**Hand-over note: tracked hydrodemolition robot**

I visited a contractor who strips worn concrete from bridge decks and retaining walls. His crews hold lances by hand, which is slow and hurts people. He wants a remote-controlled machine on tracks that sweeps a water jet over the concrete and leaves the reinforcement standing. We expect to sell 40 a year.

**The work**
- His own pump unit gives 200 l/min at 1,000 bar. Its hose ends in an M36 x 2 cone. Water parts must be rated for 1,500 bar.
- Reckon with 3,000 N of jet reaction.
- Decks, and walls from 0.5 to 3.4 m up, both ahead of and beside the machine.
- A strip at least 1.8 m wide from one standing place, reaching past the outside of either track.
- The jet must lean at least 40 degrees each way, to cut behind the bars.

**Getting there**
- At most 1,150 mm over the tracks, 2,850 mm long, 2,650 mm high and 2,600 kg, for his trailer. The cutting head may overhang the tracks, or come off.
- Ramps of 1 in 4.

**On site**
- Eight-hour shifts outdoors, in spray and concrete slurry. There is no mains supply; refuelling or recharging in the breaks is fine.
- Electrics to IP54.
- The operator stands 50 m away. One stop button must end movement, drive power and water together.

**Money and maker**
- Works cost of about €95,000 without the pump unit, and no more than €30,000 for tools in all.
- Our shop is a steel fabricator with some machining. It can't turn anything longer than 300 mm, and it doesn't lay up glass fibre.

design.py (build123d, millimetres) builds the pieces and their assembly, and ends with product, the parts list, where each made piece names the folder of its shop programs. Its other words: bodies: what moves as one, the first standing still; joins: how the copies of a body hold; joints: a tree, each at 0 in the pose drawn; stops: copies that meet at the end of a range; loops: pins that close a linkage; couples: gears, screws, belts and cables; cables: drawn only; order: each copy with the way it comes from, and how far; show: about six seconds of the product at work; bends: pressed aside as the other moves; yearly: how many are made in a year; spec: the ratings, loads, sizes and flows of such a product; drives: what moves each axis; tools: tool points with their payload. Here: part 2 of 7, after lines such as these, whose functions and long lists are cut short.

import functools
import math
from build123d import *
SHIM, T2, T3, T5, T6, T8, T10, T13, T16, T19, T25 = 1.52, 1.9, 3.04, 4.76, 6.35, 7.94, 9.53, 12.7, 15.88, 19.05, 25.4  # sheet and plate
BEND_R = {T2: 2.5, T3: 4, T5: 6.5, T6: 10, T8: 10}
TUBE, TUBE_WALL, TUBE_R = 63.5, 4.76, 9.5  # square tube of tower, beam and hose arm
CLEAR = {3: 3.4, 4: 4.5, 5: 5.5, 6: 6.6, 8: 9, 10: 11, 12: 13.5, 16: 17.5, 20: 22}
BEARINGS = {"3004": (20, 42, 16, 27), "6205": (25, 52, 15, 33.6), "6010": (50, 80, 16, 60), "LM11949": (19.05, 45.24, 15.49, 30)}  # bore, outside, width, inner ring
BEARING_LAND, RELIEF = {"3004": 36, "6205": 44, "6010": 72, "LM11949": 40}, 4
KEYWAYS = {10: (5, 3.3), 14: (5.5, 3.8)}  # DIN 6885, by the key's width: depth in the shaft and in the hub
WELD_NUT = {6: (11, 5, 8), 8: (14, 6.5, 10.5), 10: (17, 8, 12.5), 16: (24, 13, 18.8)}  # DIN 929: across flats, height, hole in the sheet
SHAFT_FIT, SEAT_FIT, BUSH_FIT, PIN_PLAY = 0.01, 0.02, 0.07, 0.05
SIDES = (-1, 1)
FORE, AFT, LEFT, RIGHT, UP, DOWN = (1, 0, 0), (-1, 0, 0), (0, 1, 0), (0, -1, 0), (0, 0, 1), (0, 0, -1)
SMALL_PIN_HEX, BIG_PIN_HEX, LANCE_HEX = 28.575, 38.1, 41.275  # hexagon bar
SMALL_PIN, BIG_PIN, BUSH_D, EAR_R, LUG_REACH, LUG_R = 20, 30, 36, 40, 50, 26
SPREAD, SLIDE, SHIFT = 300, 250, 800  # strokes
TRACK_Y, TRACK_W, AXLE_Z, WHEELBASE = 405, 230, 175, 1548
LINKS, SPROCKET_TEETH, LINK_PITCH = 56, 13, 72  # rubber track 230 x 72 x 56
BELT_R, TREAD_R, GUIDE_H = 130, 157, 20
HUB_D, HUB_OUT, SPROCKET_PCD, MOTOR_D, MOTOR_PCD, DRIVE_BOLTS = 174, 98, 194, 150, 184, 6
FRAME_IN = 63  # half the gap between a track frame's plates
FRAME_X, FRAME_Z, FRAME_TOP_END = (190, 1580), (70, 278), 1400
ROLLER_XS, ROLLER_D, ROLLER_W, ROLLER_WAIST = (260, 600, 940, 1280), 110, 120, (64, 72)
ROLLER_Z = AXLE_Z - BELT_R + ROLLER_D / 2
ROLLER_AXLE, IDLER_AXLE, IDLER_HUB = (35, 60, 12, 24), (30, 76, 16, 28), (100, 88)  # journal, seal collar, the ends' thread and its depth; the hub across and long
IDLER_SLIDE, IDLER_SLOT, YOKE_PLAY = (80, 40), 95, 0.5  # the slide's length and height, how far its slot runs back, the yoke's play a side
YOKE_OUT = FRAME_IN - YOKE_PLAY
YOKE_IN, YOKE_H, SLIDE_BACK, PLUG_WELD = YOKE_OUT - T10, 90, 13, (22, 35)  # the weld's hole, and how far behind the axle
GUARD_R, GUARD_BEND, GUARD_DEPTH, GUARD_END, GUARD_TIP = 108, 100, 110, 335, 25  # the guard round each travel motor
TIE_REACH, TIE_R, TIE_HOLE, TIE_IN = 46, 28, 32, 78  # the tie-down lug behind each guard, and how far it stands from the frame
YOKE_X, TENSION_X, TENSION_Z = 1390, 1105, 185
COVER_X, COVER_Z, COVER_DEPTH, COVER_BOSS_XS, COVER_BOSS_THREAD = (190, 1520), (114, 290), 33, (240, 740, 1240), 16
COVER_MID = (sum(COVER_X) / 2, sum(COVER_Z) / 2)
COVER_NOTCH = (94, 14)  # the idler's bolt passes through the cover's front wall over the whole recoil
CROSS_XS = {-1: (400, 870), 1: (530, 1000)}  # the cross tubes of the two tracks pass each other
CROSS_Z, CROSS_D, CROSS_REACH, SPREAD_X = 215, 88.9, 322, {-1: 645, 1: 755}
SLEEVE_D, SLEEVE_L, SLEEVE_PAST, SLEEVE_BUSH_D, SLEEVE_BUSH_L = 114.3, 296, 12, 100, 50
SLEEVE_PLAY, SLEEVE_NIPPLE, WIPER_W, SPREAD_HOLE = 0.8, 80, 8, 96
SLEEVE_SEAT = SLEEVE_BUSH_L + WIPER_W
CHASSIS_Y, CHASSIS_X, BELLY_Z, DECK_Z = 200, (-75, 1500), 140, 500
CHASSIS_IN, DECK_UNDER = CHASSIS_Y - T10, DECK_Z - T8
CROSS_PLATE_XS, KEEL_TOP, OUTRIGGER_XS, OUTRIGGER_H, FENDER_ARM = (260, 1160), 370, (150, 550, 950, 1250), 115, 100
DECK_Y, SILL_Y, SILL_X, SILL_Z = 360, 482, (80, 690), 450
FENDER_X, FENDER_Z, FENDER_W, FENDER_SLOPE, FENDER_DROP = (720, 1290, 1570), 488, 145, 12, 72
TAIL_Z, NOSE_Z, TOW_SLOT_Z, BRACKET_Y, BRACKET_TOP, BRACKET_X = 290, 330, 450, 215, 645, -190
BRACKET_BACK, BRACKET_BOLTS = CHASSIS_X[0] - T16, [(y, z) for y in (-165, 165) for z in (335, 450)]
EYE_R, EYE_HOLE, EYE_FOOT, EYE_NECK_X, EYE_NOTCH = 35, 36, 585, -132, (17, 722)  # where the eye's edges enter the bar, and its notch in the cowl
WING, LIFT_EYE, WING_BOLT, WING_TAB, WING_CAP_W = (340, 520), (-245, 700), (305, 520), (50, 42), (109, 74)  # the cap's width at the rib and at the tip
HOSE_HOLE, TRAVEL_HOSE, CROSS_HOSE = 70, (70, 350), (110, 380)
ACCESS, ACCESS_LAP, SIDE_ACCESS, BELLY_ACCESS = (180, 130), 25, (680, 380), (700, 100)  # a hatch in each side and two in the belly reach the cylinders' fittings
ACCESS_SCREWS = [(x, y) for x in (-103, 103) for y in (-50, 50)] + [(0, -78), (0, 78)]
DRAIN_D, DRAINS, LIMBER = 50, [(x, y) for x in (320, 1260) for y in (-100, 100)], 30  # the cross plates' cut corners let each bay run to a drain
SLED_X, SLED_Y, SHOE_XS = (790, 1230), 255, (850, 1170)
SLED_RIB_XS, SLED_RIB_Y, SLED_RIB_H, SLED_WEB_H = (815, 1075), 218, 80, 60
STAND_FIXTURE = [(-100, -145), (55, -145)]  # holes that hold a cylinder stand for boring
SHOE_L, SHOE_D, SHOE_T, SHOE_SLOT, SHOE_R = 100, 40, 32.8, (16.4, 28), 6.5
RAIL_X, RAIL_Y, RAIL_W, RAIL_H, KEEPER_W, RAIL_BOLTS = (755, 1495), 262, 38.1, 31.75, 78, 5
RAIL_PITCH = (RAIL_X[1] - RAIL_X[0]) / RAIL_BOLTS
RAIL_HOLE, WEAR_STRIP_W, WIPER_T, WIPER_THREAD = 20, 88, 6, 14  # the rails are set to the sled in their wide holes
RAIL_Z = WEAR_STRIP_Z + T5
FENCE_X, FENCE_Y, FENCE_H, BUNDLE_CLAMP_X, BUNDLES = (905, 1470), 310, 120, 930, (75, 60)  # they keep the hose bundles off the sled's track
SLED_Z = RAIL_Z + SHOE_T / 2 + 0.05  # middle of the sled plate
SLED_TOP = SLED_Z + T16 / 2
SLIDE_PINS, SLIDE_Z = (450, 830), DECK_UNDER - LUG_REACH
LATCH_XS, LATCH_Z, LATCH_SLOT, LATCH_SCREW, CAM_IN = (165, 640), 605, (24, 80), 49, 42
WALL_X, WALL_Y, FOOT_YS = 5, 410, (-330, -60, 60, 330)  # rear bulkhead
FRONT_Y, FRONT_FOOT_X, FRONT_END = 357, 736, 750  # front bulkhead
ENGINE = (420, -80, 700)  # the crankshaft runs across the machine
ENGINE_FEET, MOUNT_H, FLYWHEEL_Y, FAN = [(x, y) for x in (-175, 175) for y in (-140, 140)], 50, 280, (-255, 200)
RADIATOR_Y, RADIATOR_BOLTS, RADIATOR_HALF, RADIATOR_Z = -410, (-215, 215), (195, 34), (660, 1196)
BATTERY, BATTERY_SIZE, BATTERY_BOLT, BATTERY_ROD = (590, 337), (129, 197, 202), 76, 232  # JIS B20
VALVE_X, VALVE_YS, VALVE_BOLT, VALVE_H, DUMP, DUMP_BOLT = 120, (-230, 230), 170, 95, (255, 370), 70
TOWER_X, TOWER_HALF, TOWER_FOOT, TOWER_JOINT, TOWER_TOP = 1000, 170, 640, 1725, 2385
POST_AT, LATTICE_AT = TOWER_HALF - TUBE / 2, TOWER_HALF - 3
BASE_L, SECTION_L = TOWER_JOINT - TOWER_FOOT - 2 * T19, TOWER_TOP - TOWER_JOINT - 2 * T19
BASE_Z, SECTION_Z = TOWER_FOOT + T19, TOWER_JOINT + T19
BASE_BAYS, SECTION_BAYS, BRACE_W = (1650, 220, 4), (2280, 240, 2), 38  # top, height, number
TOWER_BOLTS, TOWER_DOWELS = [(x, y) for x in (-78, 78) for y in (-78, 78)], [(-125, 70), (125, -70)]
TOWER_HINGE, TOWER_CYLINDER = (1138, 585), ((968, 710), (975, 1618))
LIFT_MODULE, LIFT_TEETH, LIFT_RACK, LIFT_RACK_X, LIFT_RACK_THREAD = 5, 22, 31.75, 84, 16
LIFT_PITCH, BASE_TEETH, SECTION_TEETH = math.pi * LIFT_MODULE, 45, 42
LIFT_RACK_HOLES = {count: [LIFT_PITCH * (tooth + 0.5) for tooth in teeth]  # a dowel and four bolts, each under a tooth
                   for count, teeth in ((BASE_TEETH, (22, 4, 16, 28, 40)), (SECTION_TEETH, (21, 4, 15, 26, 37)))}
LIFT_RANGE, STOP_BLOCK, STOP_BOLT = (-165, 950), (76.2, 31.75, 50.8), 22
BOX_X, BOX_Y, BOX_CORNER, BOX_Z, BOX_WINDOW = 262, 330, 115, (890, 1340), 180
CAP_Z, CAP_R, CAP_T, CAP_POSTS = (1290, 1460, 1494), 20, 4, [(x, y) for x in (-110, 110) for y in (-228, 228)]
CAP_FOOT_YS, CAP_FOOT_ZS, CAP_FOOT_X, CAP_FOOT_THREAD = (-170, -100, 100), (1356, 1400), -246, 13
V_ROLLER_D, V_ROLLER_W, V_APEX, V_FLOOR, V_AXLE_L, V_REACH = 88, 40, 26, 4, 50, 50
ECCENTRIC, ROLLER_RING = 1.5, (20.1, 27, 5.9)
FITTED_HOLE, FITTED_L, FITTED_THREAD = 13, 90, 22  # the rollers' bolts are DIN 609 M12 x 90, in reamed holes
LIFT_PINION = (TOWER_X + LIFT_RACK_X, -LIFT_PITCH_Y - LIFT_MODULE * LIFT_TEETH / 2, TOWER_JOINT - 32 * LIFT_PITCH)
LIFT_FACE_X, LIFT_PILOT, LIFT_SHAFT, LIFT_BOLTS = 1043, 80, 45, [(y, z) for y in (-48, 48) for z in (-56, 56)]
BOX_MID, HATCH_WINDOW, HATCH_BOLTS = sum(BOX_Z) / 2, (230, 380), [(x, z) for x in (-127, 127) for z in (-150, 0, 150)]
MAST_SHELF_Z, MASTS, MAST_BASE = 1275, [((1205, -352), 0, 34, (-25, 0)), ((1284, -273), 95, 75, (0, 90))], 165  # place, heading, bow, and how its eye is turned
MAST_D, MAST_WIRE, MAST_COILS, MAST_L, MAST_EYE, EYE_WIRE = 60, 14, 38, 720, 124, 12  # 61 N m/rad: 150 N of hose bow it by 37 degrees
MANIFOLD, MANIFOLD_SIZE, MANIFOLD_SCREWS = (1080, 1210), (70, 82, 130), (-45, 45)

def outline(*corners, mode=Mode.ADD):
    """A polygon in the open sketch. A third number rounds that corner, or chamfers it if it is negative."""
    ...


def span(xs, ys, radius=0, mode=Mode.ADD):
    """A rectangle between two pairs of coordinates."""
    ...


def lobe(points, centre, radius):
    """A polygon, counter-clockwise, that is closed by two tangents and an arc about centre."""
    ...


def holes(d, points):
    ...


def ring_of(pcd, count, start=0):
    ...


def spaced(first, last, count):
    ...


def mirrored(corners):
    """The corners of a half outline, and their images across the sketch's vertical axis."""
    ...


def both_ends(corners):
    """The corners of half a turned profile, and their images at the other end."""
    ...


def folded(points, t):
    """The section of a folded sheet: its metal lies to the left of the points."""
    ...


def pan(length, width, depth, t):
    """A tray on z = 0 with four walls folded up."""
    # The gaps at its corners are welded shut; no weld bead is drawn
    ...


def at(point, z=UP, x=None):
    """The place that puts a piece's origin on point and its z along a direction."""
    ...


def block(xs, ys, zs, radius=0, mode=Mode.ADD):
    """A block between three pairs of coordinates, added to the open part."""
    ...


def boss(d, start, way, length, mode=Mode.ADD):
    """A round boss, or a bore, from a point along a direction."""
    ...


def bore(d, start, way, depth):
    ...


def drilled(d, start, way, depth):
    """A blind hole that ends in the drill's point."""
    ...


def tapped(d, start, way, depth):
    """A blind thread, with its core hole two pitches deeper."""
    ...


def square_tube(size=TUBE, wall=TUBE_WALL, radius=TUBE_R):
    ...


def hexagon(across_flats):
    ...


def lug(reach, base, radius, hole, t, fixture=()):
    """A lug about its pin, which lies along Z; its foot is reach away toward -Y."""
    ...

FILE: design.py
@functools.cache
def make_sprocket():
    with BuildPart() as sprocket:
        with BuildSketch():
            Circle(BELT_R - 0.05)
            with PolarLocations(0, SPROCKET_TEETH):
                outline((BELT_R - 8, -17), (BELT_R + 20, -7, 4), (BELT_R + 20, 7, 4), (BELT_R - 8, 17))
            holes(HUB_D + 0.4, [(0, 0)])
            holes(CLEAR[10], ring_of(SPROCKET_PCD, DRIVE_BOLTS))
        extrude(amount=T19 / 2, both=True)
    return sprocket.part


def frame_front():
    """The front of a track frame's plate, with the slot that guides the idler."""
    half, root = IDLER_SLIDE[1] / 2 + 0.3, WHEELBASE - IDLER_SLOT
    return [(FRAME_X[1] - 130, FRAME_Z[0], 20), (FRAME_X[1], FRAME_Z[0] + 40, 20), (FRAME_X[1], AXLE_Z - half, 4), (root, AXLE_Z - half, 8),
            (root, AXLE_Z + half, 8), (FRAME_X[1], AXLE_Z + half, 4), (FRAME_X[1], FRAME_Z[1] - 20, 20), (FRAME_X[1] - 130, FRAME_Z[1], 20)]


@functools.cache
def make_track_outer_plate():
    with BuildPart() as plate:
        with BuildSketch(Plane.XZ):
            outline((FRAME_X[0], FRAME_Z[0] + 25), (FRAME_X[0] + 25, FRAME_Z[0]), *frame_front(), (FRAME_X[0], FRAME_Z[1]))
            holes(CLEAR[12], [(x, ROLLER_Z) for x in ROLLER_XS])
        extrude(amount=T10 / 2, both=True)
    return plate.part


def track_inner_plate(side):
    """It runs on to the rear to carry the travel drive and its guard, and the cross tubes pass through it."""
    rim, step = GUARD_R + T6 + 4, GUARD_END + 25
    with BuildPart() as plate:
        with BuildSketch(Plane.XZ):
            outline((-rim, AXLE_Z - rim, GUARD_BEND + 10), (GUARD_END + 5, AXLE_Z - rim, 10), (step, FRAME_Z[0], 10), *frame_front(),
                    (step, FRAME_Z[1], 10), (GUARD_END + 5, AXLE_Z + rim, 10), (-rim, AXLE_Z + rim, GUARD_BEND + 10))
            holes(MOTOR_D + 0.4, [(0, AXLE_Z)])
            holes(CLEAR[12], [(x, AXLE_Z + z) for x, z in ring_of(MOTOR_PCD, DRIVE_BOLTS)] + [(x, ROLLER_Z) for x in ROLLER_XS])
            holes(CROSS_D + 0.2, [(x, CROSS_Z) for x in CROSS_XS[side]])
        extrude(amount=T10 / 2, both=True)
    return plate.part


def make_right_inner_plate():
    return track_inner_plate(-1)


def make_left_inner_plate():
    return track_inner_plate(1)


@functools.cache
def make_motor_guard():
    """It wraps the travel motor, and its legs make the inner plate a channel until the frame's box begins."""
    with BuildPart() as guard:
        with BuildSketch():
            for grown, mode in ((T6, Mode.ADD), (0, Mode.SUBTRACT)):
                reach, bend = GUARD_R + grown, GUARD_BEND + grown
                outline((-reach, -reach, bend), (GUARD_END, -reach), (GUARD_END, reach), (-reach, reach, bend), mode=mode)
        extrude(amount=GUARD_DEPTH)
        with BuildSketch(Plane.XZ):
            outline((GUARD_R, GUARD_DEPTH), (GUARD_END, GUARD_TIP), (GUARD_END, GUARD_DEPTH))
        extrude(amount=2 * GUARD_R, both=True, mode=Mode.SUBTRACT)
    return guard.part


@functools.cache
def make_track_top_plate():
    with BuildPart() as plate:
        with BuildSketch():
            span((FRAME_X[0], FRAME_TOP_END), (-FRAME_IN, FRAME_IN))
            holes(60, [(TENSION_X + 60, 0)])  # reaches the grease nipple
        extrude(amount=-T6)
    return plate.part


@functools.cache
def make_track_bulkhead():
    with BuildPart() as plate:
        with BuildSketch(Plane.YZ):
            span((-FRAME_IN, FRAME_IN), (-45, FRAME_Z[1] - T6 - TENSION_Z))
            holes(CLEAR[12], [(0, 0)])
        extrude(amount=T13)
    return plate.part


@functools.cache
def make_cross_tube():
    with BuildPart() as tube:
        with BuildSketch():
            Circle(CROSS_D / 2)
            Circle(CROSS_D / 2 - T10, mode=Mode.SUBTRACT)
        extrude(amount=TRACK_Y + FRAME_IN + CROSS_REACH)
    return tube.part


@functools.cache
def make_cover_boss():
    with BuildPart() as piece:
        with BuildSketch(Plane.XZ):
            outline((0, 0), (11, 0, -1), (11, COVER_DEPTH - T3, -0.5), (0, COVER_DEPTH - T3))
        revolve(axis=Axis.Z)
        tapped(8, (0, 0, COVER_DEPTH - T3), DOWN, COVER_BOSS_THREAD)
    return piece.part


@functools.cache
def make_track_cover():
    length, depth = COVER_X[1] - COVER_X[0], COVER_DEPTH - 0.5
    with BuildPart() as cover:
        add(pan(length, COVER_Z[1] - COVER_Z[0], depth, T3))
        block((length / 2 - T3, length / 2), (-COVER_NOTCH[0] / 2, COVER_NOTCH[0] / 2), (depth - COVER_NOTCH[1], depth), mode=Mode.SUBTRACT)
        for x in COVER_BOSS_XS:
            bore(CLEAR[8], (x - COVER_MID[0], 0, 0), UP, T3)
    return cover.part


@functools.cache
def make_tie_lug():
    return lug(TIE_REACH, (-30, 30), TIE_R, TIE_HOLE, T13)


def bearing_seats(size, width):
    """Half the bore of a wheel with a bearing in each face: the corners from the land outward."""
    seat, deep = BEARINGS[size][1] / 2 - SEAT_FIT / 2, BEARINGS[size][2] + 1
    return [(BEARING_LAND[size] / 2, width / 2 - deep), (seat, width / 2 - deep), (seat, width / 2, -0.6)]


def bearing_at(size, width):
    """How far from a wheel's middle its bearings begin."""
    return width / 2 - BEARINGS[size][2] - 1


SEAL_SUNK = 12  # the face seals lie behind the collars, inside the wheel


def wheel_axle(size, width, length):
    """The standing half of a track roller or idler: a collar at each end carries a face seal, and the ends are tapped."""
    journal, collar, thread_d, thread_l = size
    with BuildPart() as piece:
        with BuildSketch(Plane.XZ):
            outline(*both_ends([(0, length / 2), (22, length / 2), (22, width / 2), (collar / 2, width / 2, -1), (collar / 2, width / 2 - SEAL_SUNK), (journal / 2, width / 2 - SEAL_SUNK)]))
        revolve(axis=Axis.Z)
        for end in SIDES:
            bore(thread_d, (0, 0, end * length / 2), (0, 0, -end), thread_l)
    return piece.part


def wheel_bore(size, width):
    """Half the bore of a wheel on such an axle."""
    journal, collar = size[:2]
    floor = width / 2 - SEAL_SUNK - 0.1
    return [(journal / 2 + 0.05, floor), (collar / 2 + 0.5, floor), (collar / 2 + 0.5, width / 2)]


def turned_ring(inside, outside, high):
    with BuildPart() as ring:
        with BuildSketch(Plane.XZ):
            span((inside / 2, outside / 2), (0, high))
        revolve(axis=Axis.Z)
    return ring.part


@functools.cache
def make_track_roller():
    """Two treads that straddle the belt's guide horns."""
    with BuildPart() as roller:
        with BuildSketch(Plane.XZ):
            outline(*both_ends([*wheel_bore(ROLLER_AXLE, ROLLER_W), (ROLLER_D / 2, ROLLER_W / 2, -2), (ROLLER_D / 2, ROLLER_WAIST[1] / 2),
                                (ROLLER_WAIST[0] / 2, ROLLER_WAIST[1] / 2)]))
        revolve(axis=Axis.Z)
    return roller.part


@functools.cache
def make_track_roller_axle():
    return wheel_axle(ROLLER_AXLE, ROLLER_W, 2 * FRAME_IN)


@functools.cache
def make_idler():
    across, long = IDLER_HUB
    with BuildPart() as idler:
        with BuildSketch(Plane.XZ):
            outline(*both_ends([*wheel_bore(IDLER_AXLE, long), (across / 2, long / 2, -2), (across / 2, 13, 8), (BELT_R - 0.05, 13, -3)]))
        revolve(axis=Axis.Z)
    return idler.part


@functools.cache
def make_idler_axle():
    return wheel_axle(IDLER_AXLE, IDLER_HUB[1], 2 * YOKE_IN)


@functools.cache
def make_idler_slide():
    """A block that runs in the frame's slot; it is plug-welded through the yoke's cheek, so no bead stands on their running faces."""
    with BuildPart() as slide:
        with BuildSketch(Plane.XZ):
            with Locations((-SLIDE_BACK, 0)):
                RectangleRounded(*IDLER_SLIDE, 6)
            holes(CLEAR[16], [(0, 0)])
        extrude(amount=T10 / 2, both=True)
    return slide.part


@functools.cache
def make_yoke_cheek():
    """It lies along the frame's plate, and so guides the idler sideways."""
    with BuildPart() as cheek:
        with BuildSketch(Plane.XZ):
            back, nose, half = YOKE_X + T13 - WHEELBASE, FRAME_X[1] - WHEELBASE, YOKE_H / 2
            outline((back, -half), (nose, -half, 15), (nose, half, 15), (back, half))
            holes(CLEAR[16], [(0, 0)])
            holes(PLUG_WELD[0], [(-PLUG_WELD[1], 0)])
        extrude(amount=T10 / 2, both=True)
    return cheek.part


@functools.cache
def make_yoke_back():
    with BuildPart() as plate:
        with BuildSketch(Plane.YZ):
            span((-YOKE_OUT, YOKE_OUT), [AXLE_Z - TENSION_Z + end * (YOKE_H / 2 + 6) for end in SIDES], 4)
            holes(CLEAR[12], [(0, 0)])
        extrude(amount=T13)
    return plate.part


@functools.cache
def make_tensioner():
    """Grease cylinder and caged recoil spring, sold as one."""
    length = YOKE_X - TENSION_X - T13
    coils = [corner for z in range(106, 246, 20) for corner in ((26, z), (40, z, 7), (40, z + 16, 7), (26, z + 16))]
    with BuildPart() as unit:
        with BuildSketch(Plane.XZ):
            outline((0, 0), (28, 0), (28, 92), (42, 92), (42, 102), (26, 102), *coils, (26, 246), (42, 246), (42, 258), (22, 258), (22, length), (0, length))
        revolve(axis=Axis.Z)
        boss(10, (24, 0, 47), FORE, 16)  # grease nipple
        bore(12, (0, 0, 0), UP, 22)
        bore(12, (0, 0, length), DOWN, 22)
    return unit.part


# ================================================================ chassis
BELLY = [(CHASSIS_X[0] + T13, TAIL_Z), (200, BELLY_Z), (1330, BELLY_Z), (CHASSIS_X[1] - T10, NOSE_Z)]


def access_opening(centre, mode=Mode.SUBTRACT):
    """A hatch's opening and the threads round it."""
    with Locations(centre):
        RectangleRounded(*ACCESS, 25, mode=mode)
        with Locations(*ACCESS_SCREWS):
            Circle(4, mode=mode)


@functools.cache
def make_chassis_hatch():
    with BuildPart() as hatch:
        with BuildSketch():
            RectangleRounded(ACCESS[0] + 2 * ACCESS_LAP, ACCESS[1] + 2 * ACCESS_LAP, 15)
            holes(CLEAR[8], ACCESS_SCREWS)
        extrude(amount=T5)
    return hatch.part


def chassis_side(side):
    with BuildPart() as plate:
        with BuildSketch(Plane.XZ):
            outline(BELLY[0], *[(*corner, BEND_R[T6]) for corner in BELLY[1:3]], BELLY[3], (BELLY[3][0], DECK_UNDER), (BELLY[0][0], DECK_UNDER))
            holes(SLEEVE_D + 0.2, [(x, CROSS_Z) for xs in CROSS_XS.values() for x in xs])
            holes(SPREAD_HOLE, [(SPREAD_X[side], CROSS_Z)])
            holes(56, [(x, SLIDE_Z) for x in SLIDE_PINS])  # reach the slide cylinder's pins
            holes(HOSE_HOLE, [TRAVEL_HOSE])
            access_opening(SIDE_ACCESS)
        extrude(amount=T10 / 2, both=True)
    return plate.part


def make_right_chassis_side():
    return chassis_side(-1)


def make_left_chassis_side():
    return chassis_side(1)


def make_belly_pan():
    """A skid under the chassis, with a hatch under each spread cylinder's pin and ports."""
    with BuildPart() as belly:
        with BuildSketch(Plane.XZ):
            folded(BELLY[::-1], T6)
        extrude(amount=CHASSIS_Y + 8, both=True)
        with BuildSketch(Plane.XY.offset(BELLY_Z)):
            for side in SIDES:
                access_opening((BELLY_ACCESS[0], side * BELLY_ACCESS[1]), Mode.ADD)
            with Locations(*DRAINS):
                Circle(DRAIN_D / 2)
        extrude(amount=-T6, mode=Mode.SUBTRACT)
    return belly.part


def cylinder_way():
    """The slide cylinder goes in through this notch."""
    span((-40, 40), (SLIDE_Z - 45, DECK_Z + 20), 12, Mode.SUBTRACT)


@functools.cache
def make_cross_plate():
    with BuildPart() as plate:
        with BuildSketch(Plane.YZ):
            outline(*mirrored([(CHASSIS_IN, BELLY_Z, -LIMBER), (CHASSIS_IN, DECK_UNDER)]))
            holes(HOSE_HOLE, [(side * CROSS_HOSE[0], CROSS_HOSE[1]) for side in SIDES])
            cylinder_way()
        extrude(amount=T10 / 2, both=True)
    return plate.part


def make_keel():
    with BuildPart() as plate:
        with BuildSketch(Plane.XZ):
            span((CROSS_PLATE_XS[0] + T10 / 2, CROSS_PLATE_XS[1] - T10 / 2), (BELLY_Z, KEEL_TOP))
            holes(SLEEVE_D + 0.2, [(x, CROSS_Z) for xs in CROSS_XS.values() for x in xs])
            holes(SPREAD_HOLE, [(x, CROSS_Z) for x in SPREAD_X.values()])
        extrude(amount=T10 / 2, both=True)
    return plate.part


def tow_slot():
    with Locations((0, TOW_SLOT_Z)):
        SlotOverall(130, 34, mode=Mode.SUBTRACT)


def make_tail_plate():
    with BuildPart() as plate:
        with BuildSketch(Plane.YZ):
            span((-CHASSIS_Y - 8, CHASSIS_Y + 8), (TAIL_Z, DECK_UNDER))
            holes(16, BRACKET_BOLTS)
            tow_slot()
        extrude(amount=T13)
    return plate.part


def make_nose_plate():
    with BuildPart() as plate:
        with BuildSketch(Plane.YZ):
            span((-DECK_Y + 50, DECK_Y - 50), (440, DECK_UNDER))
            outline(*mirrored([(CHASSIS_Y + 8, NOSE_Z), (DECK_Y - 50, 440)]))
            holes(50, [(-120, 385), (120, 385)])  # tie-downs
            cylinder_way()
        extrude(amount=-T10)
    return plate.part


@functools.cache
def make_sleeve():
    """It guides a cross tube in two bushes, each behind a wiper; the nipple fills the room between them with grease."""
    with BuildPart() as sleeve:
        with BuildSketch(Plane.XZ):
            outline(*both_ends([(SLEEVE_D / 2 - T10, SLEEVE_L / 2 - SLEEVE_SEAT), (SLEEVE_BUSH_D / 2, SLEEVE_L / 2 - SLEEVE_SEAT),
                                (SLEEVE_BUSH_D / 2, SLEEVE_L / 2, -1), (SLEEVE_D / 2, SLEEVE_L / 2)]))
        revolve(axis=Axis.Z)
        bore(6, (0, 0, SLEEVE_NIPPLE), FORE, SLEEVE_D)
    return sleeve.part


@functools.cache
def make_sleeve_bush():
    with BuildPart() as bush:
        with BuildSketch(Plane.XZ):
            outline(*both_ends([((CROSS_D + SLEEVE_PLAY) / 2, SLEEVE_BUSH_L / 2, -1), (SLEEVE_BUSH_D / 2 + 0.045, SLEEVE_BUSH_L / 2, -1)]))
        revolve(axis=Axis.Z)
    return bush.part


@functools.cache
def make_wiper():
    """A cased ring whose lip lies on the cross tube; it faces +Z."""
    with BuildPart() as wiper:
        with BuildSketch(Plane.XZ):
            outline((CROSS_D / 2 + 2, 0), (SLEEVE_BUSH_D / 2, 0), (SLEEVE_BUSH_D / 2, WIPER_W - 1), (CROSS_D / 2, WIPER_W), (CROSS_D / 2, WIPER_W - 1.5))
        revolve(axis=Axis.Z)
    return wiper.part


@functools.cache
def make_outrigger():
    with BuildPart() as gusset:
        with BuildSketch(Plane.YZ):
            outline((0, 0), (0, -OUTRIGGER_H), (20, -OUTRIGGER_H), (DECK_Y - CHASSIS_Y, -25), (DECK_Y - CHASSIS_Y, 0))
        extrude(amount=T10 / 2, both=True)
    return gusset.part


@functools.cache
def make_fender_outrigger():
    """It reaches on under the fender."""
    edge, slope = DECK_Y - CHASSIS_Y, math.radians(FENDER_SLOPE)
    seat = FENDER_Z - DECK_UNDER - T5 / math.cos(slope)
    tip = (edge + FENDER_ARM, seat - FENDER_ARM * math.tan(slope))
    with BuildPart() as gusset:
        with BuildSketch(Plane.YZ):
            outline((0, 0), (0, -OUTRIGGER_H), (20, -OUTRIGGER_H), (tip[0], tip[1] - 10), tip, (edge, seat), (edge, 0))
        extrude(amount=T10 / 2, both=True)
    return gusset.part


FRAME_BOLTS = [(x, y) for x in (WALL_X + 34, FRONT_FOOT_X) for y in FOOT_YS]
DECK_BOLTS = ([(VALVE_X, y + side * VALVE_BOLT) for y in VALVE_YS for side in SIDES]
              + [(ENGINE[0] + x, RADIATOR_Y) for x in RADIATOR_BOLTS] + [(DUMP[0], DUMP[1] + side * DUMP_BOLT) for side in SIDES])
BATTERY_BOLTS = [(BATTERY[0] + side * BATTERY_BOLT, BATTERY[1]) for side in SIDES]
MOUNTS = [(ENGINE[0] + x, ENGINE[1] + y) for x, y in ENGINE_FEET]
RAIL_BOLT_XS = [RAIL_X[0] + RAIL_PITCH * (k + 0.5) for k in range(RAIL_BOLTS)]
KEEPER_BOLTS = [(x, side * (RAIL_Y + RAIL_W / 2)) for side in SIDES for x in RAIL_BOLT_XS]


def make_deck():
    """The deck, with a sill folded down under each door."""
    with BuildPart() as deck:
        with BuildSketch(Plane.YZ.offset(SILL_X[0])):
            folded([(SILL_Y, SILL_Z - DECK_Z), (SILL_Y, 0), (-SILL_Y, 0), (-SILL_Y, SILL_Z - DECK_Z)], T8)
        extrude(amount=SILL_X[1] - SILL_X[0])
        with BuildSketch():
            half = [(CHASSIS_X[0], 340), (WALL_X, WALL_Y + 10), (SILL_X[0], 450), (SILL_X[0], DECK_Y), (CHASSIS_X[1], DECK_Y, 30)]
            outline(*both_ends(half))
        extrude(amount=-T8)
        with BuildSketch():
            span((SLIDE_PINS[1] - 45, SLIDE_PINS[1] + SLIDE + 45), (-34, 34), 10)
            with Locations(*[(SPREAD_X[side], -side * (CHASSIS_IN - LUG_REACH)) for side in SIDES]):
                Circle(40)  # reach the spread cylinders' pins
            for d, points in ((HOSE_HOLE, [(VALVE_X, 0)]), (8, FRAME_BOLTS + DECK_BOLTS + BATTERY_BOLTS), (WELD_NUT[10][2], MOUNTS), (WELD_NUT[16][2], KEEPER_BOLTS)):
                with Locations(*points):
                    Circle(d / 2)
        extrude(amount=-T8, mode=Mode.SUBTRACT)
    return deck.part


@functools.cache
def make_fender():
    with BuildPart() as fender:
        with BuildSketch(Plane.XZ):
            folded([(FENDER_X[2], -FENDER_DROP), (FENDER_X[1], 0), (FENDER_X[0], 0)], T5)
        extrude(amount=FENDER_W / 2, both=True)
    return fender.part


@functools.cache
def make_latch_keeper():
    with BuildPart() as keeper:
        with BuildSketch(Plane.XZ):
            outline(*mirrored([(40, 0), (40, 12), (18, LATCH_Z - DECK_Z - 20, 8)]))
        extrude(amount=T5 / 2, both=True)
    return keeper.part


@functools.cache
def make_sled_rail():
    with BuildPart() as rail:
        with BuildSketch(Plane.YZ.offset(RAIL_X[0])):
            span((-RAIL_W / 2, RAIL_W / 2), (0, RAIL_H))
        extrude(amount=RAIL_X[1] - RAIL_X[0])
        for x in RAIL_BOLT_XS:
            bore(RAIL_HOLE, (x, 0, 0), UP, RAIL_H)
    return rail.part


def slideway_strip(xs, width, t, bolts, radius):
    """A layer of a slideway, about its middle plane and its line of bolts; it reaches toward -Y."""
    edge = RAIL_W / 2 + 6
    with BuildPart() as strip:
        with BuildSketch():
            span(xs, (edge - width, edge), radius)
            holes(CLEAR[16], [(x, 0) for x in bolts])
        extrude(amount=t / 2, both=True)
    return strip.part


@functools.cache
def make_bed_shim():
    """One lies under the wear strip at each bolt. They are picked by thickness to level the welded deck's waves to 0.2; drawn in mid range"""
    return slideway_strip((1 - RAIL_PITCH / 2, RAIL_PITCH / 2 - 1), WEAR_STRIP_W, SHIM, [0], 4)


@functools.cache
def make_wear_strip():
    """The shoes run on it; it is renewed with them"""
    return slideway_strip(RAIL_X, WEAR_STRIP_W, T5, RAIL_BOLT_XS, 8)


@functools.cache
def make_keeper_shim():
    """Its thickness sets the shoes' play to half a millimetre; a thinner one takes up their wear"""
    return slideway_strip(RAIL_X, RAIL_W + 5, SHIM, RAIL_BOLT_XS, 4)


@functools.cache
def make_sled_keeper():
    return slideway_strip(RAIL_X, KEEPER_W, T16, RAIL_BOLT_XS, 8)


@functools.cache
def make_hose_fence():
    with BuildPart() as fence:
        with BuildSketch(Plane.XZ):
            outline((FENCE_X[0], 0), (FENCE_X[1], 0), (FENCE_X[1], FENCE_H * 0.6, 30), (FENCE_X[0] + 200, FENCE_H, 100), (FENCE_X[0], FENCE_H, 8))
        extrude(amount=T5 / 2, both=True)
    return fence.part


WING_BOLTS = [(side * WING_BOLT[0], WING_BOLT[1]) for side in SIDES]
WING_SLOPE = Vector(0, WING[0] - BRACKET_Y - 6, WING[1] - BRACKET_TOP)


def make_bracket_plate():
    with BuildPart() as plate:
        with BuildSketch(Plane.YZ):
            outline(*mirrored([(BRACKET_Y - 40, TAIL_Z), (BRACKET_Y + 6, TAIL_Z + 45), (BRACKET_Y + 6, WING[1] - 70), (WING[0], WING[1] - 40, 8), (*WING, 8), (BRACKET_Y + 6, BRACKET_TOP)]))
            holes(CLEAR[16], BRACKET_BOLTS + WING_BOLTS)
            tow_slot()
        extrude(amount=-T16)
    return plate.part


@functools.cache
def make_wing_cap():
    """It stiffens a wing along its upper edge: x runs down the slope, y to the rear."""
    with BuildPart() as cap:
        with BuildSketch():
            outline((0, 0), (WING_SLOPE.length - 6, 0), (WING_SLOPE.length - 6, WING_CAP_W[1], 6), (0, WING_CAP_W[0], 6))
        extrude(amount=T6 / 2, both=True)
    return cap.part


@functools.cache
def make_wing_tab():
    """It stands on the deck's rear edge and takes a wing's bolt"""
    with BuildPart() as tab:
        with BuildSketch(Plane.YZ):
            outline(*mirrored([(WING_TAB[0] / 2, 0), (WING_TAB[0] / 2, WING_TAB[1], 8)]))
            holes(16, [(0, WING_BOLT[1] - DECK_Z)])
        extrude(amount=T16)
    return tab.part


@functools.cache
def make_bracket_rib():
    with BuildPart() as rib:
        with BuildSketch(Plane.XZ):
            outline((BRACKET_BACK, BRACKET_TOP), (BRACKET_X - 12, BRACKET_TOP, 14), (BRACKET_BACK - 36, TAIL_Z + 55, 14), (BRACKET_BACK, TAIL_Z + 45))
        extrude(amount=T19 / 2, both=True)
    return rib.part


BAR_FACE, BAR_Z = BRACKET_X + 8, (BRACKET_TOP - 85, BRACKET_TOP - 4)


def make_bracket_bar():
    """The eye's plate passes through its slot, and is welded in it all round."""
    with BuildPart() as bar:
        with BuildSketch(Plane.XZ):
            folded([(BRACKET_BACK, BAR_Z[1]), (BAR_FACE, BAR_Z[1]), (BAR_FACE, BAR_Z[0])], T6)
        extrude(amount=BRACKET_Y - T19, both=True)
        block((BAR_FACE, BRACKET_BACK), (-T25 / 2 - 0.1, T25 / 2 + 0.1), (EYE_FOOT, BAR_Z[1]), mode=Mode.SUBTRACT)
    return bar.part


def make_lifting_eye():
    """One plate from the eye to the bracket's back. It takes the machine's weight in any direction of its plane, from a winch, a lashing or one leg of a sling."""
    # A crane takes the machine level by eye bolts in the four M20 holes of the tower's top flange, over the centre of gravity
    root = TOW_SLOT_Z + 30
    with BuildPart() as eye:
        with BuildSketch(Plane.XZ):
            lobe([(BAR_FACE, EYE_FOOT), (BAR_FACE + T6, EYE_FOOT), (BAR_FACE + T6, BAR_Z[0]), (BRACKET_BACK - 15, root), (BRACKET_BACK, root), (BRACKET_BACK, BAR_Z[1]), (EYE_NECK_X, BAR_Z[1])],
                 LIFT_EYE, EYE_R)
            holes(EYE_HOLE, [LIFT_EYE])
        extrude(amount=T25 / 2, both=True)
    return eye.part


# ================================================================ sled
@functools.cache
def make_shoe():
    """A lining that straddles a plate's edge: long in X, its slot opening toward +Z from a floor at z = 0."""
    with BuildPart() as shoe:
        with BuildSketch(Plane.XY.offset(SHOE_SLOT[1] - SHOE_D)):
            RectangleRounded(SHOE_L, SHOE_T, SHOE_R)
        extrude(amount=SHOE_D)
        block((-SHOE_L, SHOE_L), (-SHOE_SLOT[0] / 2, SHOE_SLOT[0] / 2), (0, SHOE_D), mode=Mode.SUBTRACT)
    return shoe.part


SHOE_Y, WIPER_Y = RAIL_Y - 0.5 - SHOE_D + SHOE_SLOT[1], RAIL_Y - SHOE_D / 2 - 2
WIPER_HOLES = [((x, side * WIPER_Y, 0), (-end, 0, 0)) for end, x in zip(SIDES, SLED_X) for side in SIDES]


def sled_blank():
    with BuildPart() as plate:
        with BuildSketch():
            span(SLED_X, (-SLED_Y, SLED_Y))
            for x in SHOE_XS:
                for side in SIDES:
                    span((x - SHOE_L / 2 - 0.2, x + SHOE_L / 2 + 0.2), (side * SHOE_Y, side * RAIL_Y), mode=Mode.SUBTRACT)
        extrude(amount=T16 / 2, both=True)
    return plate.part


def make_sled_plate():
    blank = sled_blank()
    with BuildPart() as plate:
        add(blank)
        for point, way in WIPER_HOLES:
            tapped(6, point, way, WIPER_THREAD)
    return plate.part


@functools.cache
def make_sled_wiper():
    """It fills the slideway before a shoe, and pushes the slurry out at the open end"""
    with BuildPart() as wiper:
        with BuildSketch():
            span((WIPER_Y - RAIL_Y, RAIL_Y - WIPER_Y), (RAIL_Z - SLED_Z, SLED_Z - RAIL_Z))
            holes(CLEAR[6], [(0, 0)])
        extrude(amount=WIPER_T)
    return wiper.part


@functools.cache
def make_sled_lug():
    return lug(SLED_Z - T16 / 2 - SLIDE_Z, (-32, 32), LUG_R, SMALL_PIN, T13)


SLED_BAY = (SLED_RIB_XS[0] + T19 / 2, SLED_RIB_XS[1] - T19 / 2)


@functools.cache
def make_sled_rib():
    """Two of these, with the stands and rests between them, make the sled a stiff grid."""
    with BuildPart() as rib:
        with BuildSketch(Plane.YZ):
            outline(*mirrored([(SLED_RIB_Y, 0), (SLED_RIB_Y, 25), (POST_AT + 30, SLED_WEB_H), (POST_AT - 30, SLED_WEB_H), (POST_AT - 50, SLED_RIB_H)]))
        extrude(amount=T19 / 2, both=True)
    return rib.part


def sled_upright(pin, foot, fixture=()):
    """A plate about its pin; foot lists its lower corners as x and height over the sled."""
    with BuildPart() as upright:
        with BuildSketch():
            lobe([(x - pin[0], SLED_TOP + high - pin[1]) for x, high in foot], (0, 0), EAR_R)
            holes(BIG_PIN, [(0, 0)])
            for point in fixture:
                holes(CLEAR[6], [point])
        extrude(amount=T13 / 2, both=True)
    return upright.part


@functools.cache
def make_hinge_ear():
    rear = SLED_RIB_XS[1] + T19 / 2
    return sled_upright(TOWER_HINGE, [(rear, SLED_WEB_H), (rear, 0), (TOWER_HINGE[0] + 50, 0)])


@functools.cache
def make_cylinder_stand():
    (rear, front), high = SLED_BAY, SLED_RIB_H
    return sled_upright(TOWER_CYLINDER[0], [(rear + 65, high), (rear, high), (rear, 0), (front, 0), (front, high), (front - 45, high)], STAND_FIXTURE)


@functools.cache
def make_tower_rest():
    (rear, front), pad, top = SLED_BAY, TOWER_X - POST_AT, TOWER_FOOT - SLED_TOP
    with BuildPart() as rest:
        with BuildSketch(Plane.XZ):
            outline((rear, 0), (front, 0), (front, SLED_WEB_H), (pad + 70, SLED_WEB_H, 20), (pad + 28, top), (pad - 28, top), (rear, SLED_WEB_H))
        extrude(amount=T19 / 2, both=True)
    return rest.part


# ================================================================ tower
def tower_plate():
    RectangleRounded(2 * TOWER_HALF - 1, 2 * TOWER_HALF - 1, TUBE_R)


def make_tower_foot():
    with BuildPart() as foot:
        with BuildSketch():
            tower_plate()
            span((-135, 115), (-85, 85), 25, Mode.SUBTRACT)  # the tilt cylinder swings in this window
        extrude(amount=T19)
    return foot.part


def tower_flange(bolt, dowel):
    with BuildPart() as flange:
        with BuildSketch():
            tower_plate()
            span((LIFT_RACK_X - 18, LIFT_RACK_X + 18), (-TOWER_HALF, 0.5 - LATTICE_AT), mode=Mode.SUBTRACT)
            holes(140, [(0, 0)])
            holes(bolt, TOWER_BOLTS)
            holes(dowel, TOWER_DOWELS)
        extrude(amount=T19)
    return flange.part


@functools.cache
def make_top_flange():
    return tower_flange(20, 12)


def make_bottom_flange():
    return tower_flange(CLEAR[20], 12.2)


def straight_tube(length):
    with BuildPart() as tube:
        with BuildSketch():
            square_tube()
        extrude(amount=length)
    return tube.part


@functools.cache
def make_base_post():
    return straight_tube(BASE_L)


@functools.cache
def make_section_post():
    return straight_tube(SECTION_L)


def lattice(foot, length, bays, right, bolts, dowel=None):
    """A tower face, seen from outside: a zigzag brace between triangular windows, which end at right."""
    half, (top, bay, count) = TOWER_HALF - TUBE, bays
    left, top = -half + 8, top - foot
    rise = BRACE_W / 2 * math.hypot(1, bay / (right - left))
    run = rise * (right - left) / bay
    with BuildPart() as plate:
        with BuildSketch(Plane.XZ):
            span((-half, half), (0, length))
            for node in range(count + 1):
                z, (base, apex) = top - node * bay, (left, right - run) if node % 2 == 0 else (right, left + run)
                outline((base, z + (bay - rise) * (node > 0), 5), (base, z - (bay - rise) * (node < count), 5), (apex, z, 5), mode=Mode.SUBTRACT)
            holes(CLEAR[10], [(x, z - foot) for x, z in bolts])
            if dowel:
                holes(10, [(LIFT_RACK_X, dowel - foot)])
        extrude(amount=-T6)
    return plate.part


STOP_ZS = (BOX_Z[0] + LIFT_RANGE[0] - STOP_BLOCK[2] / 2, BOX_Z[1] + LIFT_RANGE[1] + STOP_BLOCK[2] / 2)

LIFT_RACK_ZS = {BASE_TEETH: TOWER_JOINT - BASE_TEETH * LIFT_PITCH, SECTION_TEETH: TOWER_JOINT}
BASE_RACK_ZS, SECTION_RACK_ZS = ([foot + up for up in LIFT_RACK_HOLES[teeth]] for teeth, foot in LIFT_RACK_ZS.items())


@functools.cache
def make_base_lattice():
    return lattice(BASE_Z, BASE_L, BASE_BAYS, TOWER_HALF - TUBE - 8, [(side * STOP_BOLT, STOP_ZS[0]) for side in SIDES])


def make_base_rack_lattice():
    return lattice(BASE_Z, BASE_L, BASE_BAYS, LIFT_RACK_X - 20, [(LIFT_RACK_X, z) for z in BASE_RACK_ZS[1:]], BASE_RACK_ZS[0])


@functools.cache
def make_section_lattice():
    return lattice(SECTION_Z, SECTION_L, SECTION_BAYS, TOWER_HALF - TUBE - 8, [(side * STOP_BOLT, STOP_ZS[1]) for side in SIDES])


def make_section_rack_lattice():
    return lattice(SECTION_Z, SECTION_L, SECTION_BAYS, LIFT_RACK_X - 20, [(LIFT_RACK_X, z) for z in SECTION_RACK_ZS[1:]], SECTION_RACK_ZS[0])


@functools.cache
def make_tower_hinge_lug():
    return lug(TOWER_FOOT - TOWER_HINGE[1], (-70, 28), EAR_R - 4, BUSH_D, T19)


@functools.cache
def make_cylinder_web():
    """One of two webs under the base section's flange, between which the tilt cylinder's rod is pinned."""
    top, (rear, front) = TOWER_JOINT - T19 - TOWER_CYLINDER[1][1], (TOWER_X + side * (LATTICE_AT - T6) - TOWER_CYLINDER[1][0] for side in SIDES)
    with BuildPart() as web:
        with BuildSketch(Plane.XZ):
            lobe([(front, top - 50), (front, top), (rear, top), (rear, top - 50)], (0, 0), EAR_R)
            holes(BIG_PIN, [(0, 0)])
        extrude(amount=T13 / 2, both=True)
    return web.part


def rack(module, teeth, size):
    """A rack along X, on z = 0, cut from square bar; it begins and ends in the middle of a gap."""
    pitch, flank = math.pi * module, math.tan(math.radians(20))
    root, tip = pitch / 4 + 1.25 * module * flank + module / 40, pitch / 4 - module * flank
    top = [(pitch * (k + 0.5) + x, size - z) for k in range(teeth) for x, z in ((-root + module / 20, 2.25 * module), (-tip + module / 40, 0), (tip - module / 40, 0), (root - module / 20, 2.25 * module))]
    with BuildPart() as bar:
        with BuildSketch(Plane.XZ):
            Polygon((0, 0), (pitch * teeth, 0), (pitch * teeth, size - 2.25 * module), *reversed(top), (0, size - 2.25 * module), align=None)
        extrude(amount=size / 2, both=True)
    return bar.part


@functools.cache
def make_lift_rack(teeth=SECTION_TEETH):
    dowel, *bolts = LIFT_RACK_HOLES[teeth]
    with BuildPart() as bar:
        add(rack(LIFT_MODULE, teeth, LIFT_RACK))
        for x in bolts:
            tapped(10, (x, 0, 0), UP, LIFT_RACK_THREAD)
        drilled(10.1, (dowel, 0, 0), UP, LIFT_RACK_THREAD)
    return bar.part


def make_base_rack():
    return make_lift_rack(BASE_TEETH)


@functools.cache
def make_lift_stop():
    with BuildPart() as stop:
        with BuildSketch(Plane.YZ):
            span((0, STOP_BLOCK[1]), (-STOP_BLOCK[2] / 2, STOP_BLOCK[2] / 2))
        extrude(amount=STOP_BLOCK[0] / 2, both=True)
        for side in SIDES:
            bore(10, (side * STOP_BOLT, 0, 0), LEFT, STOP_BLOCK[1])
    return stop.part


# ================================================================ lift carriage
def octagon(inset=0):
    """The carriage's plan from its right side round the front to its left."""
    x, y, cut = BOX_X - inset, BOX_Y - inset, BOX_CORNER - inset * (2 - math.sqrt(2))
    return [(x - cut, -y), (x, cut - y), (x, y - cut), (x - cut, y)]


@functools.cache
def make_carriage_shell():
    with BuildPart() as shell:
        with BuildSketch():
            folded([(0, -BOX_Y), *octagon(), (0, BOX_Y)], T6)
        extrude(amount=(BOX_Z[1] - BOX_Z[0]) / 2, both=True)
        with BuildSketch(Plane.XZ):
            RectangleRounded(*HATCH_WINDOW, 15)
            with Locations(*HATCH_BOLTS):
                Circle(WELD_NUT[8][2] / 2)
        extrude(amount=BOX_Y, both=True, mode=Mode.SUBTRACT)
    return shell.part


@functools.cache
def make_lift_hatch():
    """Each carries a hose manifold. The right one also carries the lift drive, and closes the window through which this goes into mesh."""
    with BuildPart() as hatch:
        with BuildSketch(Plane.XZ):
            RectangleRounded(HATCH_WINDOW[0] + 50, HATCH_WINDOW[1] + 36, 12)
            holes(CLEAR[8], HATCH_BOLTS)
            holes(8, [(MANIFOLD[0] - TOWER_X, MANIFOLD[1] - BOX_MID + z) for z in MANIFOLD_SCREWS])
        extrude(amount=T10)
    return hatch.part


@functools.cache
def make_hose_manifold():
    wide, deep, high = MANIFOLD_SIZE
    with BuildPart() as manifold:
        block((-wide / 2, wide / 2), (-deep, 0), (-high / 2, high / 2), 2)
        for z in MANIFOLD_SCREWS:
            bore(CLEAR[8], (0, 0, z), RIGHT, deep)
    return manifold.part


def tower_window(mode):
    """The opening that lets the tower and its rack through."""
    outline((-BOX_WINDOW, -BOX_WINDOW, 12), (LIFT_RACK_X - 26, -BOX_WINDOW), (LIFT_RACK_X - 26, -BOX_WINDOW - 28, 8), (LIFT_RACK_X + 26, -BOX_WINDOW - 28, 8),
            (LIFT_RACK_X + 26, -BOX_WINDOW), (BOX_WINDOW, -BOX_WINDOW, 12), (BOX_WINDOW, BOX_WINDOW, 12), (-BOX_WINDOW, BOX_WINDOW, 12), mode=mode)


@functools.cache
def make_carriage_ring():
    with BuildPart() as ring:
        with BuildSketch():
            outline(*mirrored([(*corner, BEND_R[T6] + 1) for corner in octagon(T6 + 0.2)]))
            tower_window(Mode.SUBTRACT)
            holes(8, CAP_POSTS)
            holes(70, [(-30, -270), (-30, 270)])  # hoses
        extrude(amount=T10)
    return ring.part


@functools.cache
def make_roller_lug():
    return lug(V_REACH - ECCENTRIC, (-26, 26), 20, FITTED_HOLE, T10)


@functools.cache
def make_guide_roller():
    """A V roller: eight run on the tower's corners and four on the beam's rails. A load on one flank tilts it, so it turns on two taper roller bearings, back to back."""
    rim = V_ROLLER_D / 2
    with BuildPart() as roller:
        with BuildSketch(Plane.XZ):
            outline(*both_ends([*bearing_seats("LM11949", V_ROLLER_W), (rim, V_ROLLER_W / 2, -1), (rim, rim - V_APEX), (V_APEX + V_FLOOR / 2, V_FLOOR / 2)]))
        revolve(axis=Axis.Z)
    return roller.part


@functools.cache
def make_eccentric_sleeve():
    """A guide roller's axle. Turned on its bolt by its hexagon, it sets the roller to the rail; drawn in mid range."""
    journal, end, shoulder = BEARINGS["LM11949"][0] / 2 - SHAFT_FIT / 2, V_AXLE_L / 2, V_ROLLER_W / 2 - 1
    with BuildPart() as sleeve:
        with BuildSketch(Plane.XY.offset(end)):
            hexagon(SMALL_PIN_HEX)
        extrude(amount=V_ROLLER_W / 2 - end)
        with BuildSketch(Plane.XZ):
            outline((0, shoulder + 1), (0, -end), (journal, -end, -0.3), (journal, shoulder), (ROLLER_RING[1] / 2, shoulder), (ROLLER_RING[1] / 2, shoulder + 1))
        revolve(axis=Axis.Z)
        bore(FITTED_HOLE, (ECCENTRIC, 0, end), DOWN, V_AXLE_L)
    return sleeve.part


@functools.cache
def make_roller_ring():
    """Behind a guide roller it is faced to suit, and leaves the taper roller bearings 0.05 to 0.1 of end play."""
    return turned_ring(*ROLLER_RING)


def make_lift_drive_bracket():
    """The carriage rests on its top edge, so that the hatch's bolts carry no weight."""
    y, top = LIFT_PINION[1], BOX_MID + HATCH_WINDOW[1] / 2 - LIFT_PINION[2]
    with BuildPart() as plate:
        with BuildSketch(Plane.YZ):
            outline((-BOX_Y - y, -280), (-BOX_Y + 25 - y, -280), (-BOX_WINDOW - 3 - y, -80), (-BOX_WINDOW - 3 - y, top), (-BOX_Y - y, top))
            holes(LIFT_PILOT + 0.3, [(0, 0)])
            holes(CLEAR[10], LIFT_BOLTS)
        extrude(amount=T13)
    return plate.part


def make_lift_drive():
    """Right-angle planetary gearbox with its brake and orbital motor hanging below; the shaft leaves along +X."""
    with BuildPart() as drive:
        block((-95, 0), (-62, 62), (-72, 72), 6)
        boss(LIFT_PILOT, (0, 0, 0), FORE, 8)
        boss(104, (-52, -8, -70), DOWN, 85)
        block((-97, -7), (-53, 37), (-270, -150), 12)
        bore(LIFT_SHAFT + 10.1, (8, 0, 0), AFT, 80)
        for y, z in LIFT_BOLTS:
            bore(10, (0, y, z), AFT, 18)
    return drive.part


def keyed_shaft(d, collar, length, key):
    """An output shaft along Z: its pinion sits from z = 0 to length, the collar reaches back into the housing."""
    with BuildPart() as shaft:
        boss(d - 0.02, (0, 0, 0), UP, length)
        boss(collar[0], (0, 0, 0), DOWN, collar[1])
        with BuildSketch(Plane.XZ.offset(-key_floor(d, key))):
            with Locations((0, length / 2)):
                SlotOverall(key[2], key[0], rotation=90)
        extrude(amount=-key[1], mode=Mode.SUBTRACT)
        bore(8, (0, 0, length), DOWN, 20)
    return shaft.part


def key_floor(d, key):
    return d / 2 - KEYWAYS[key[0]][0]


LIFT_KEY, FEED_KEY, LIFT_FACE, FEED_FACE = (14, 9, 40), (10, 8, 45), 46, 47  # DIN 6885 keys; the pinions' lengths on their shafts
LIFT_PINION_X = LIFT_FACE_X + T13 + 2.3  # the pinion's rear face


def make_lift_shaft():
    return keyed_shaft(LIFT_SHAFT, (LIFT_SHAFT + 10, LIFT_PINION_X - LIFT_FACE_X + 71.8), LIFT_FACE, LIFT_KEY)


def pinion(module, teeth, width, shaft, key, hub=None):
    """An involute pinion that stands on z = 0, or on its hub, with a tooth toward +X and its keyway toward +Y."""
    pitch_r, alpha = module * teeth / 2, math.radians(20)
    base, tip, root = pitch_r * math.cos(alpha), pitch_r + module, pitch_r - 1.25 * module

    def flank(r, turn, way, fillet=0):
        roll = math.acos(min(1, base / r))
        a = turn + way * ((math.pi / 2 - 0.025) / teeth + math.tan(alpha) - alpha - math.tan(roll) + roll + fillet * module / r)
        return Vector(r * math.cos(a), r * math.sin(a))

    with BuildPart() as gear:
        with BuildSketch(Plane.XY.offset(width)):
            with BuildLine():
                for k in range(teeth):
                    turn, step = math.tau * k / teeth, math.tau / teeth
                    for way in SIDES:
                        Spline(flank(root, turn, way, 0.3), flank(root + 0.14 * module, turn, way, 0.12), flank((root + 2 * base) / 3, turn, way, 0.04), flank(base, turn, way))
                        Spline(*(flank(r, turn, way) for r in spaced(base, tip, 6)))
                    RadiusArc(flank(tip, turn, -1), flank(tip, turn, 1), -tip)
                    RadiusArc(flank(root, turn, 1, 0.3), flank(root, turn + step, -1, 0.3), -root)
            make_face()
        extrude(amount=width - (hub[1] if hub else 0), dir=DOWN)
        if hub:
            boss(hub[0], (0, 0, 0), UP, hub[1])
        bore(shaft, (0, 0, 0), UP, width)
        block((-key[0] / 2, key[0] / 2), (0, shaft / 2 + KEYWAYS[key[0]][1]), (0, width), mode=Mode.SUBTRACT)
    return gear.part


def make_lift_pinion():
    return pinion(LIFT_MODULE, LIFT_TEETH, LIFT_FACE, LIFT_SHAFT, LIFT_KEY)


@functools.cache
def make_pinion_washer():
    with BuildPart() as washer:
        with BuildSketch():
            Circle(28)
            holes(CLEAR[8], [(0, 0)])
        extrude(amount=T5)
    return washer.part


def rounded_core(facets, inside, radius):
    """The solid within a set of facets and their mirror images, drawn back by the radius of its edges."""
    with BuildPart() as core:
        with Locations(inside):
            Box(1400, 1400, 1400)
        for corners in facets:
            for side in SIDES:
                plane = facet_plane(corners, inside, side)
                split(bisect_by=plane.offset(-radius), keep=Keep.BOTTOM)
    return core.part


def facet_plane(corners, inside, side=-1):
    """The plane through three points of the right half, or its mirror image; its normal points out."""
    a, b, c = (Vector(x, -side * y, z) for x, y, z in corners)
    normal = (b - a).cross(c - a).normalized()
    return Plane(a, z_dir=normal * math.copysign(1, normal.dot(a - Vector(inside))))


@functools.cache
def meet(plane, point, way):
    """Where a line meets a plane."""
    return Vector(point) + Vector(way) * ((plane.origin - Vector(point)).dot(plane.z_dir) / Vector(way).dot(plane.z_dir))


def cap_ring(k):
    return [(*corner, CAP_Z[k]) for corner in octagon((-18, -7, 46)[k])]


def cap_body(inset):
    """The carriage's cap as a solid: drafted walls and a low roof."""
    rings = [cap_ring(k) for k in range(3)]
    facets = [rings[2][:3]]
    for low, high in zip(rings, rings[1:]):
        facets.append([low[0], (0, *low[0][1:]), high[0]])
        for end in SIDES:
            facets += [[(end * x, y, z) for x, y, z in (low[k], low[k + 1], high[k])] for k in (0, 1)]
    return offset(rounded_core(facets, (0, 0, 1300), CAP_R), CAP_R - inset, kind=Kind.ARC)


@functools.cache
def cap_opening():
    with BuildSketch(Plane.XY.offset(CAP_Z[2] + 1)) as opening:
        tower_window(Mode.ADD)
        span((-48, 48), (0, BOX_WINDOW + 28), 8)  # the top stop passes here
    return opening.sketch


CAP_BACK = facet_plane([(-x, y, z) for x, y, z in (*cap_ring(0)[1:3], cap_ring(1)[1])], (0, 0, CAP_Z[0]))
CAP_SEATS = [at(meet(CAP_BACK, (0, y, z), AFT), CAP_BACK.z_dir) for y in CAP_FOOT_YS for z in CAP_FOOT_ZS]
CAP_FOOT_HOLES = [meet(CAP_BACK, (0, 0, z), AFT) - CAP_BACK.z_dir * CAP_T for z in CAP_FOOT_ZS]


@functools.cache
def make_cap_foot():
    """It is screwed inside the cap's back, and stands on the carriage's rim"""
    inside = CAP_BACK.offset(-CAP_T)
    low, high = (meet(inside, (0, 0, z), AFT) for z in (BOX_Z[1], CAP_FOOT_ZS[1] + 16))
    with BuildPart() as foot:
        with BuildSketch(Plane.XZ):
            outline((low.X, low.Z), (CAP_FOOT_X, low.Z), (CAP_FOOT_X, high.Z, 8), (high.X, high.Z))
        extrude(amount=T19 / 2, both=True)
        for start in CAP_FOOT_HOLES:
            tapped(8, start, -CAP_BACK.z_dir, CAP_FOOT_THREAD)
    return foot.part


def make_carriage_cap():
    outside, inside = cap_body(0), cap_body(CAP_T)
    with BuildPart() as cap:
        add(outside)
        add(inside, mode=Mode.SUBTRACT)
        split(bisect_by=Plane.XY.offset(CAP_Z[0]))
        extrude(cap_opening(), amount=20, dir=DOWN, mode=Mode.SUBTRACT)
        for x, y in CAP_POSTS:
            bore(CLEAR[8], (x, y, CAP_Z[2] + 1), DOWN, CAP_T + 2)
        for seat in CAP_SEATS:
            bore(CLEAR[8], seat.position, -CAP_BACK.z_dir, CAP_T)
    return cap.part


def make_mast_shelf():
    (x0, y0), (x1, y1) = octagon()[:2]
    with BuildPart() as shelf:
        with BuildSketch():
            outline((x0 + 14, y0 + 14), (x0 + 14, y0 - 66, 30), (x0 + 85, y0 - 66, 30), (x1 + 66, y1 - 85, 30), (x1 + 66, y1 - 14, 30), (x1 - 14, y1 - 14))
            holes(CLEAR[16], [(x - TOWER_X, y) for (x, y), *_ in MASTS])
        extrude(amount=-T13)
    return shelf.part


def on_mast(sweep, share):
    bow = MAST_L / math.radians(sweep)
    return Pos(bow, 0, MAST_BASE) * Rot(0, sweep * share, 0) * Pos(-bow, 0, 0)


def mast_eye(sweep, turns):
    return on_mast(sweep, 0.98) * Rot(0, 0, turns[0]) * Pos((MAST_D + MAST_EYE) / 2 + 2, 0, 0) * Rot(turns[1], 0, 0)
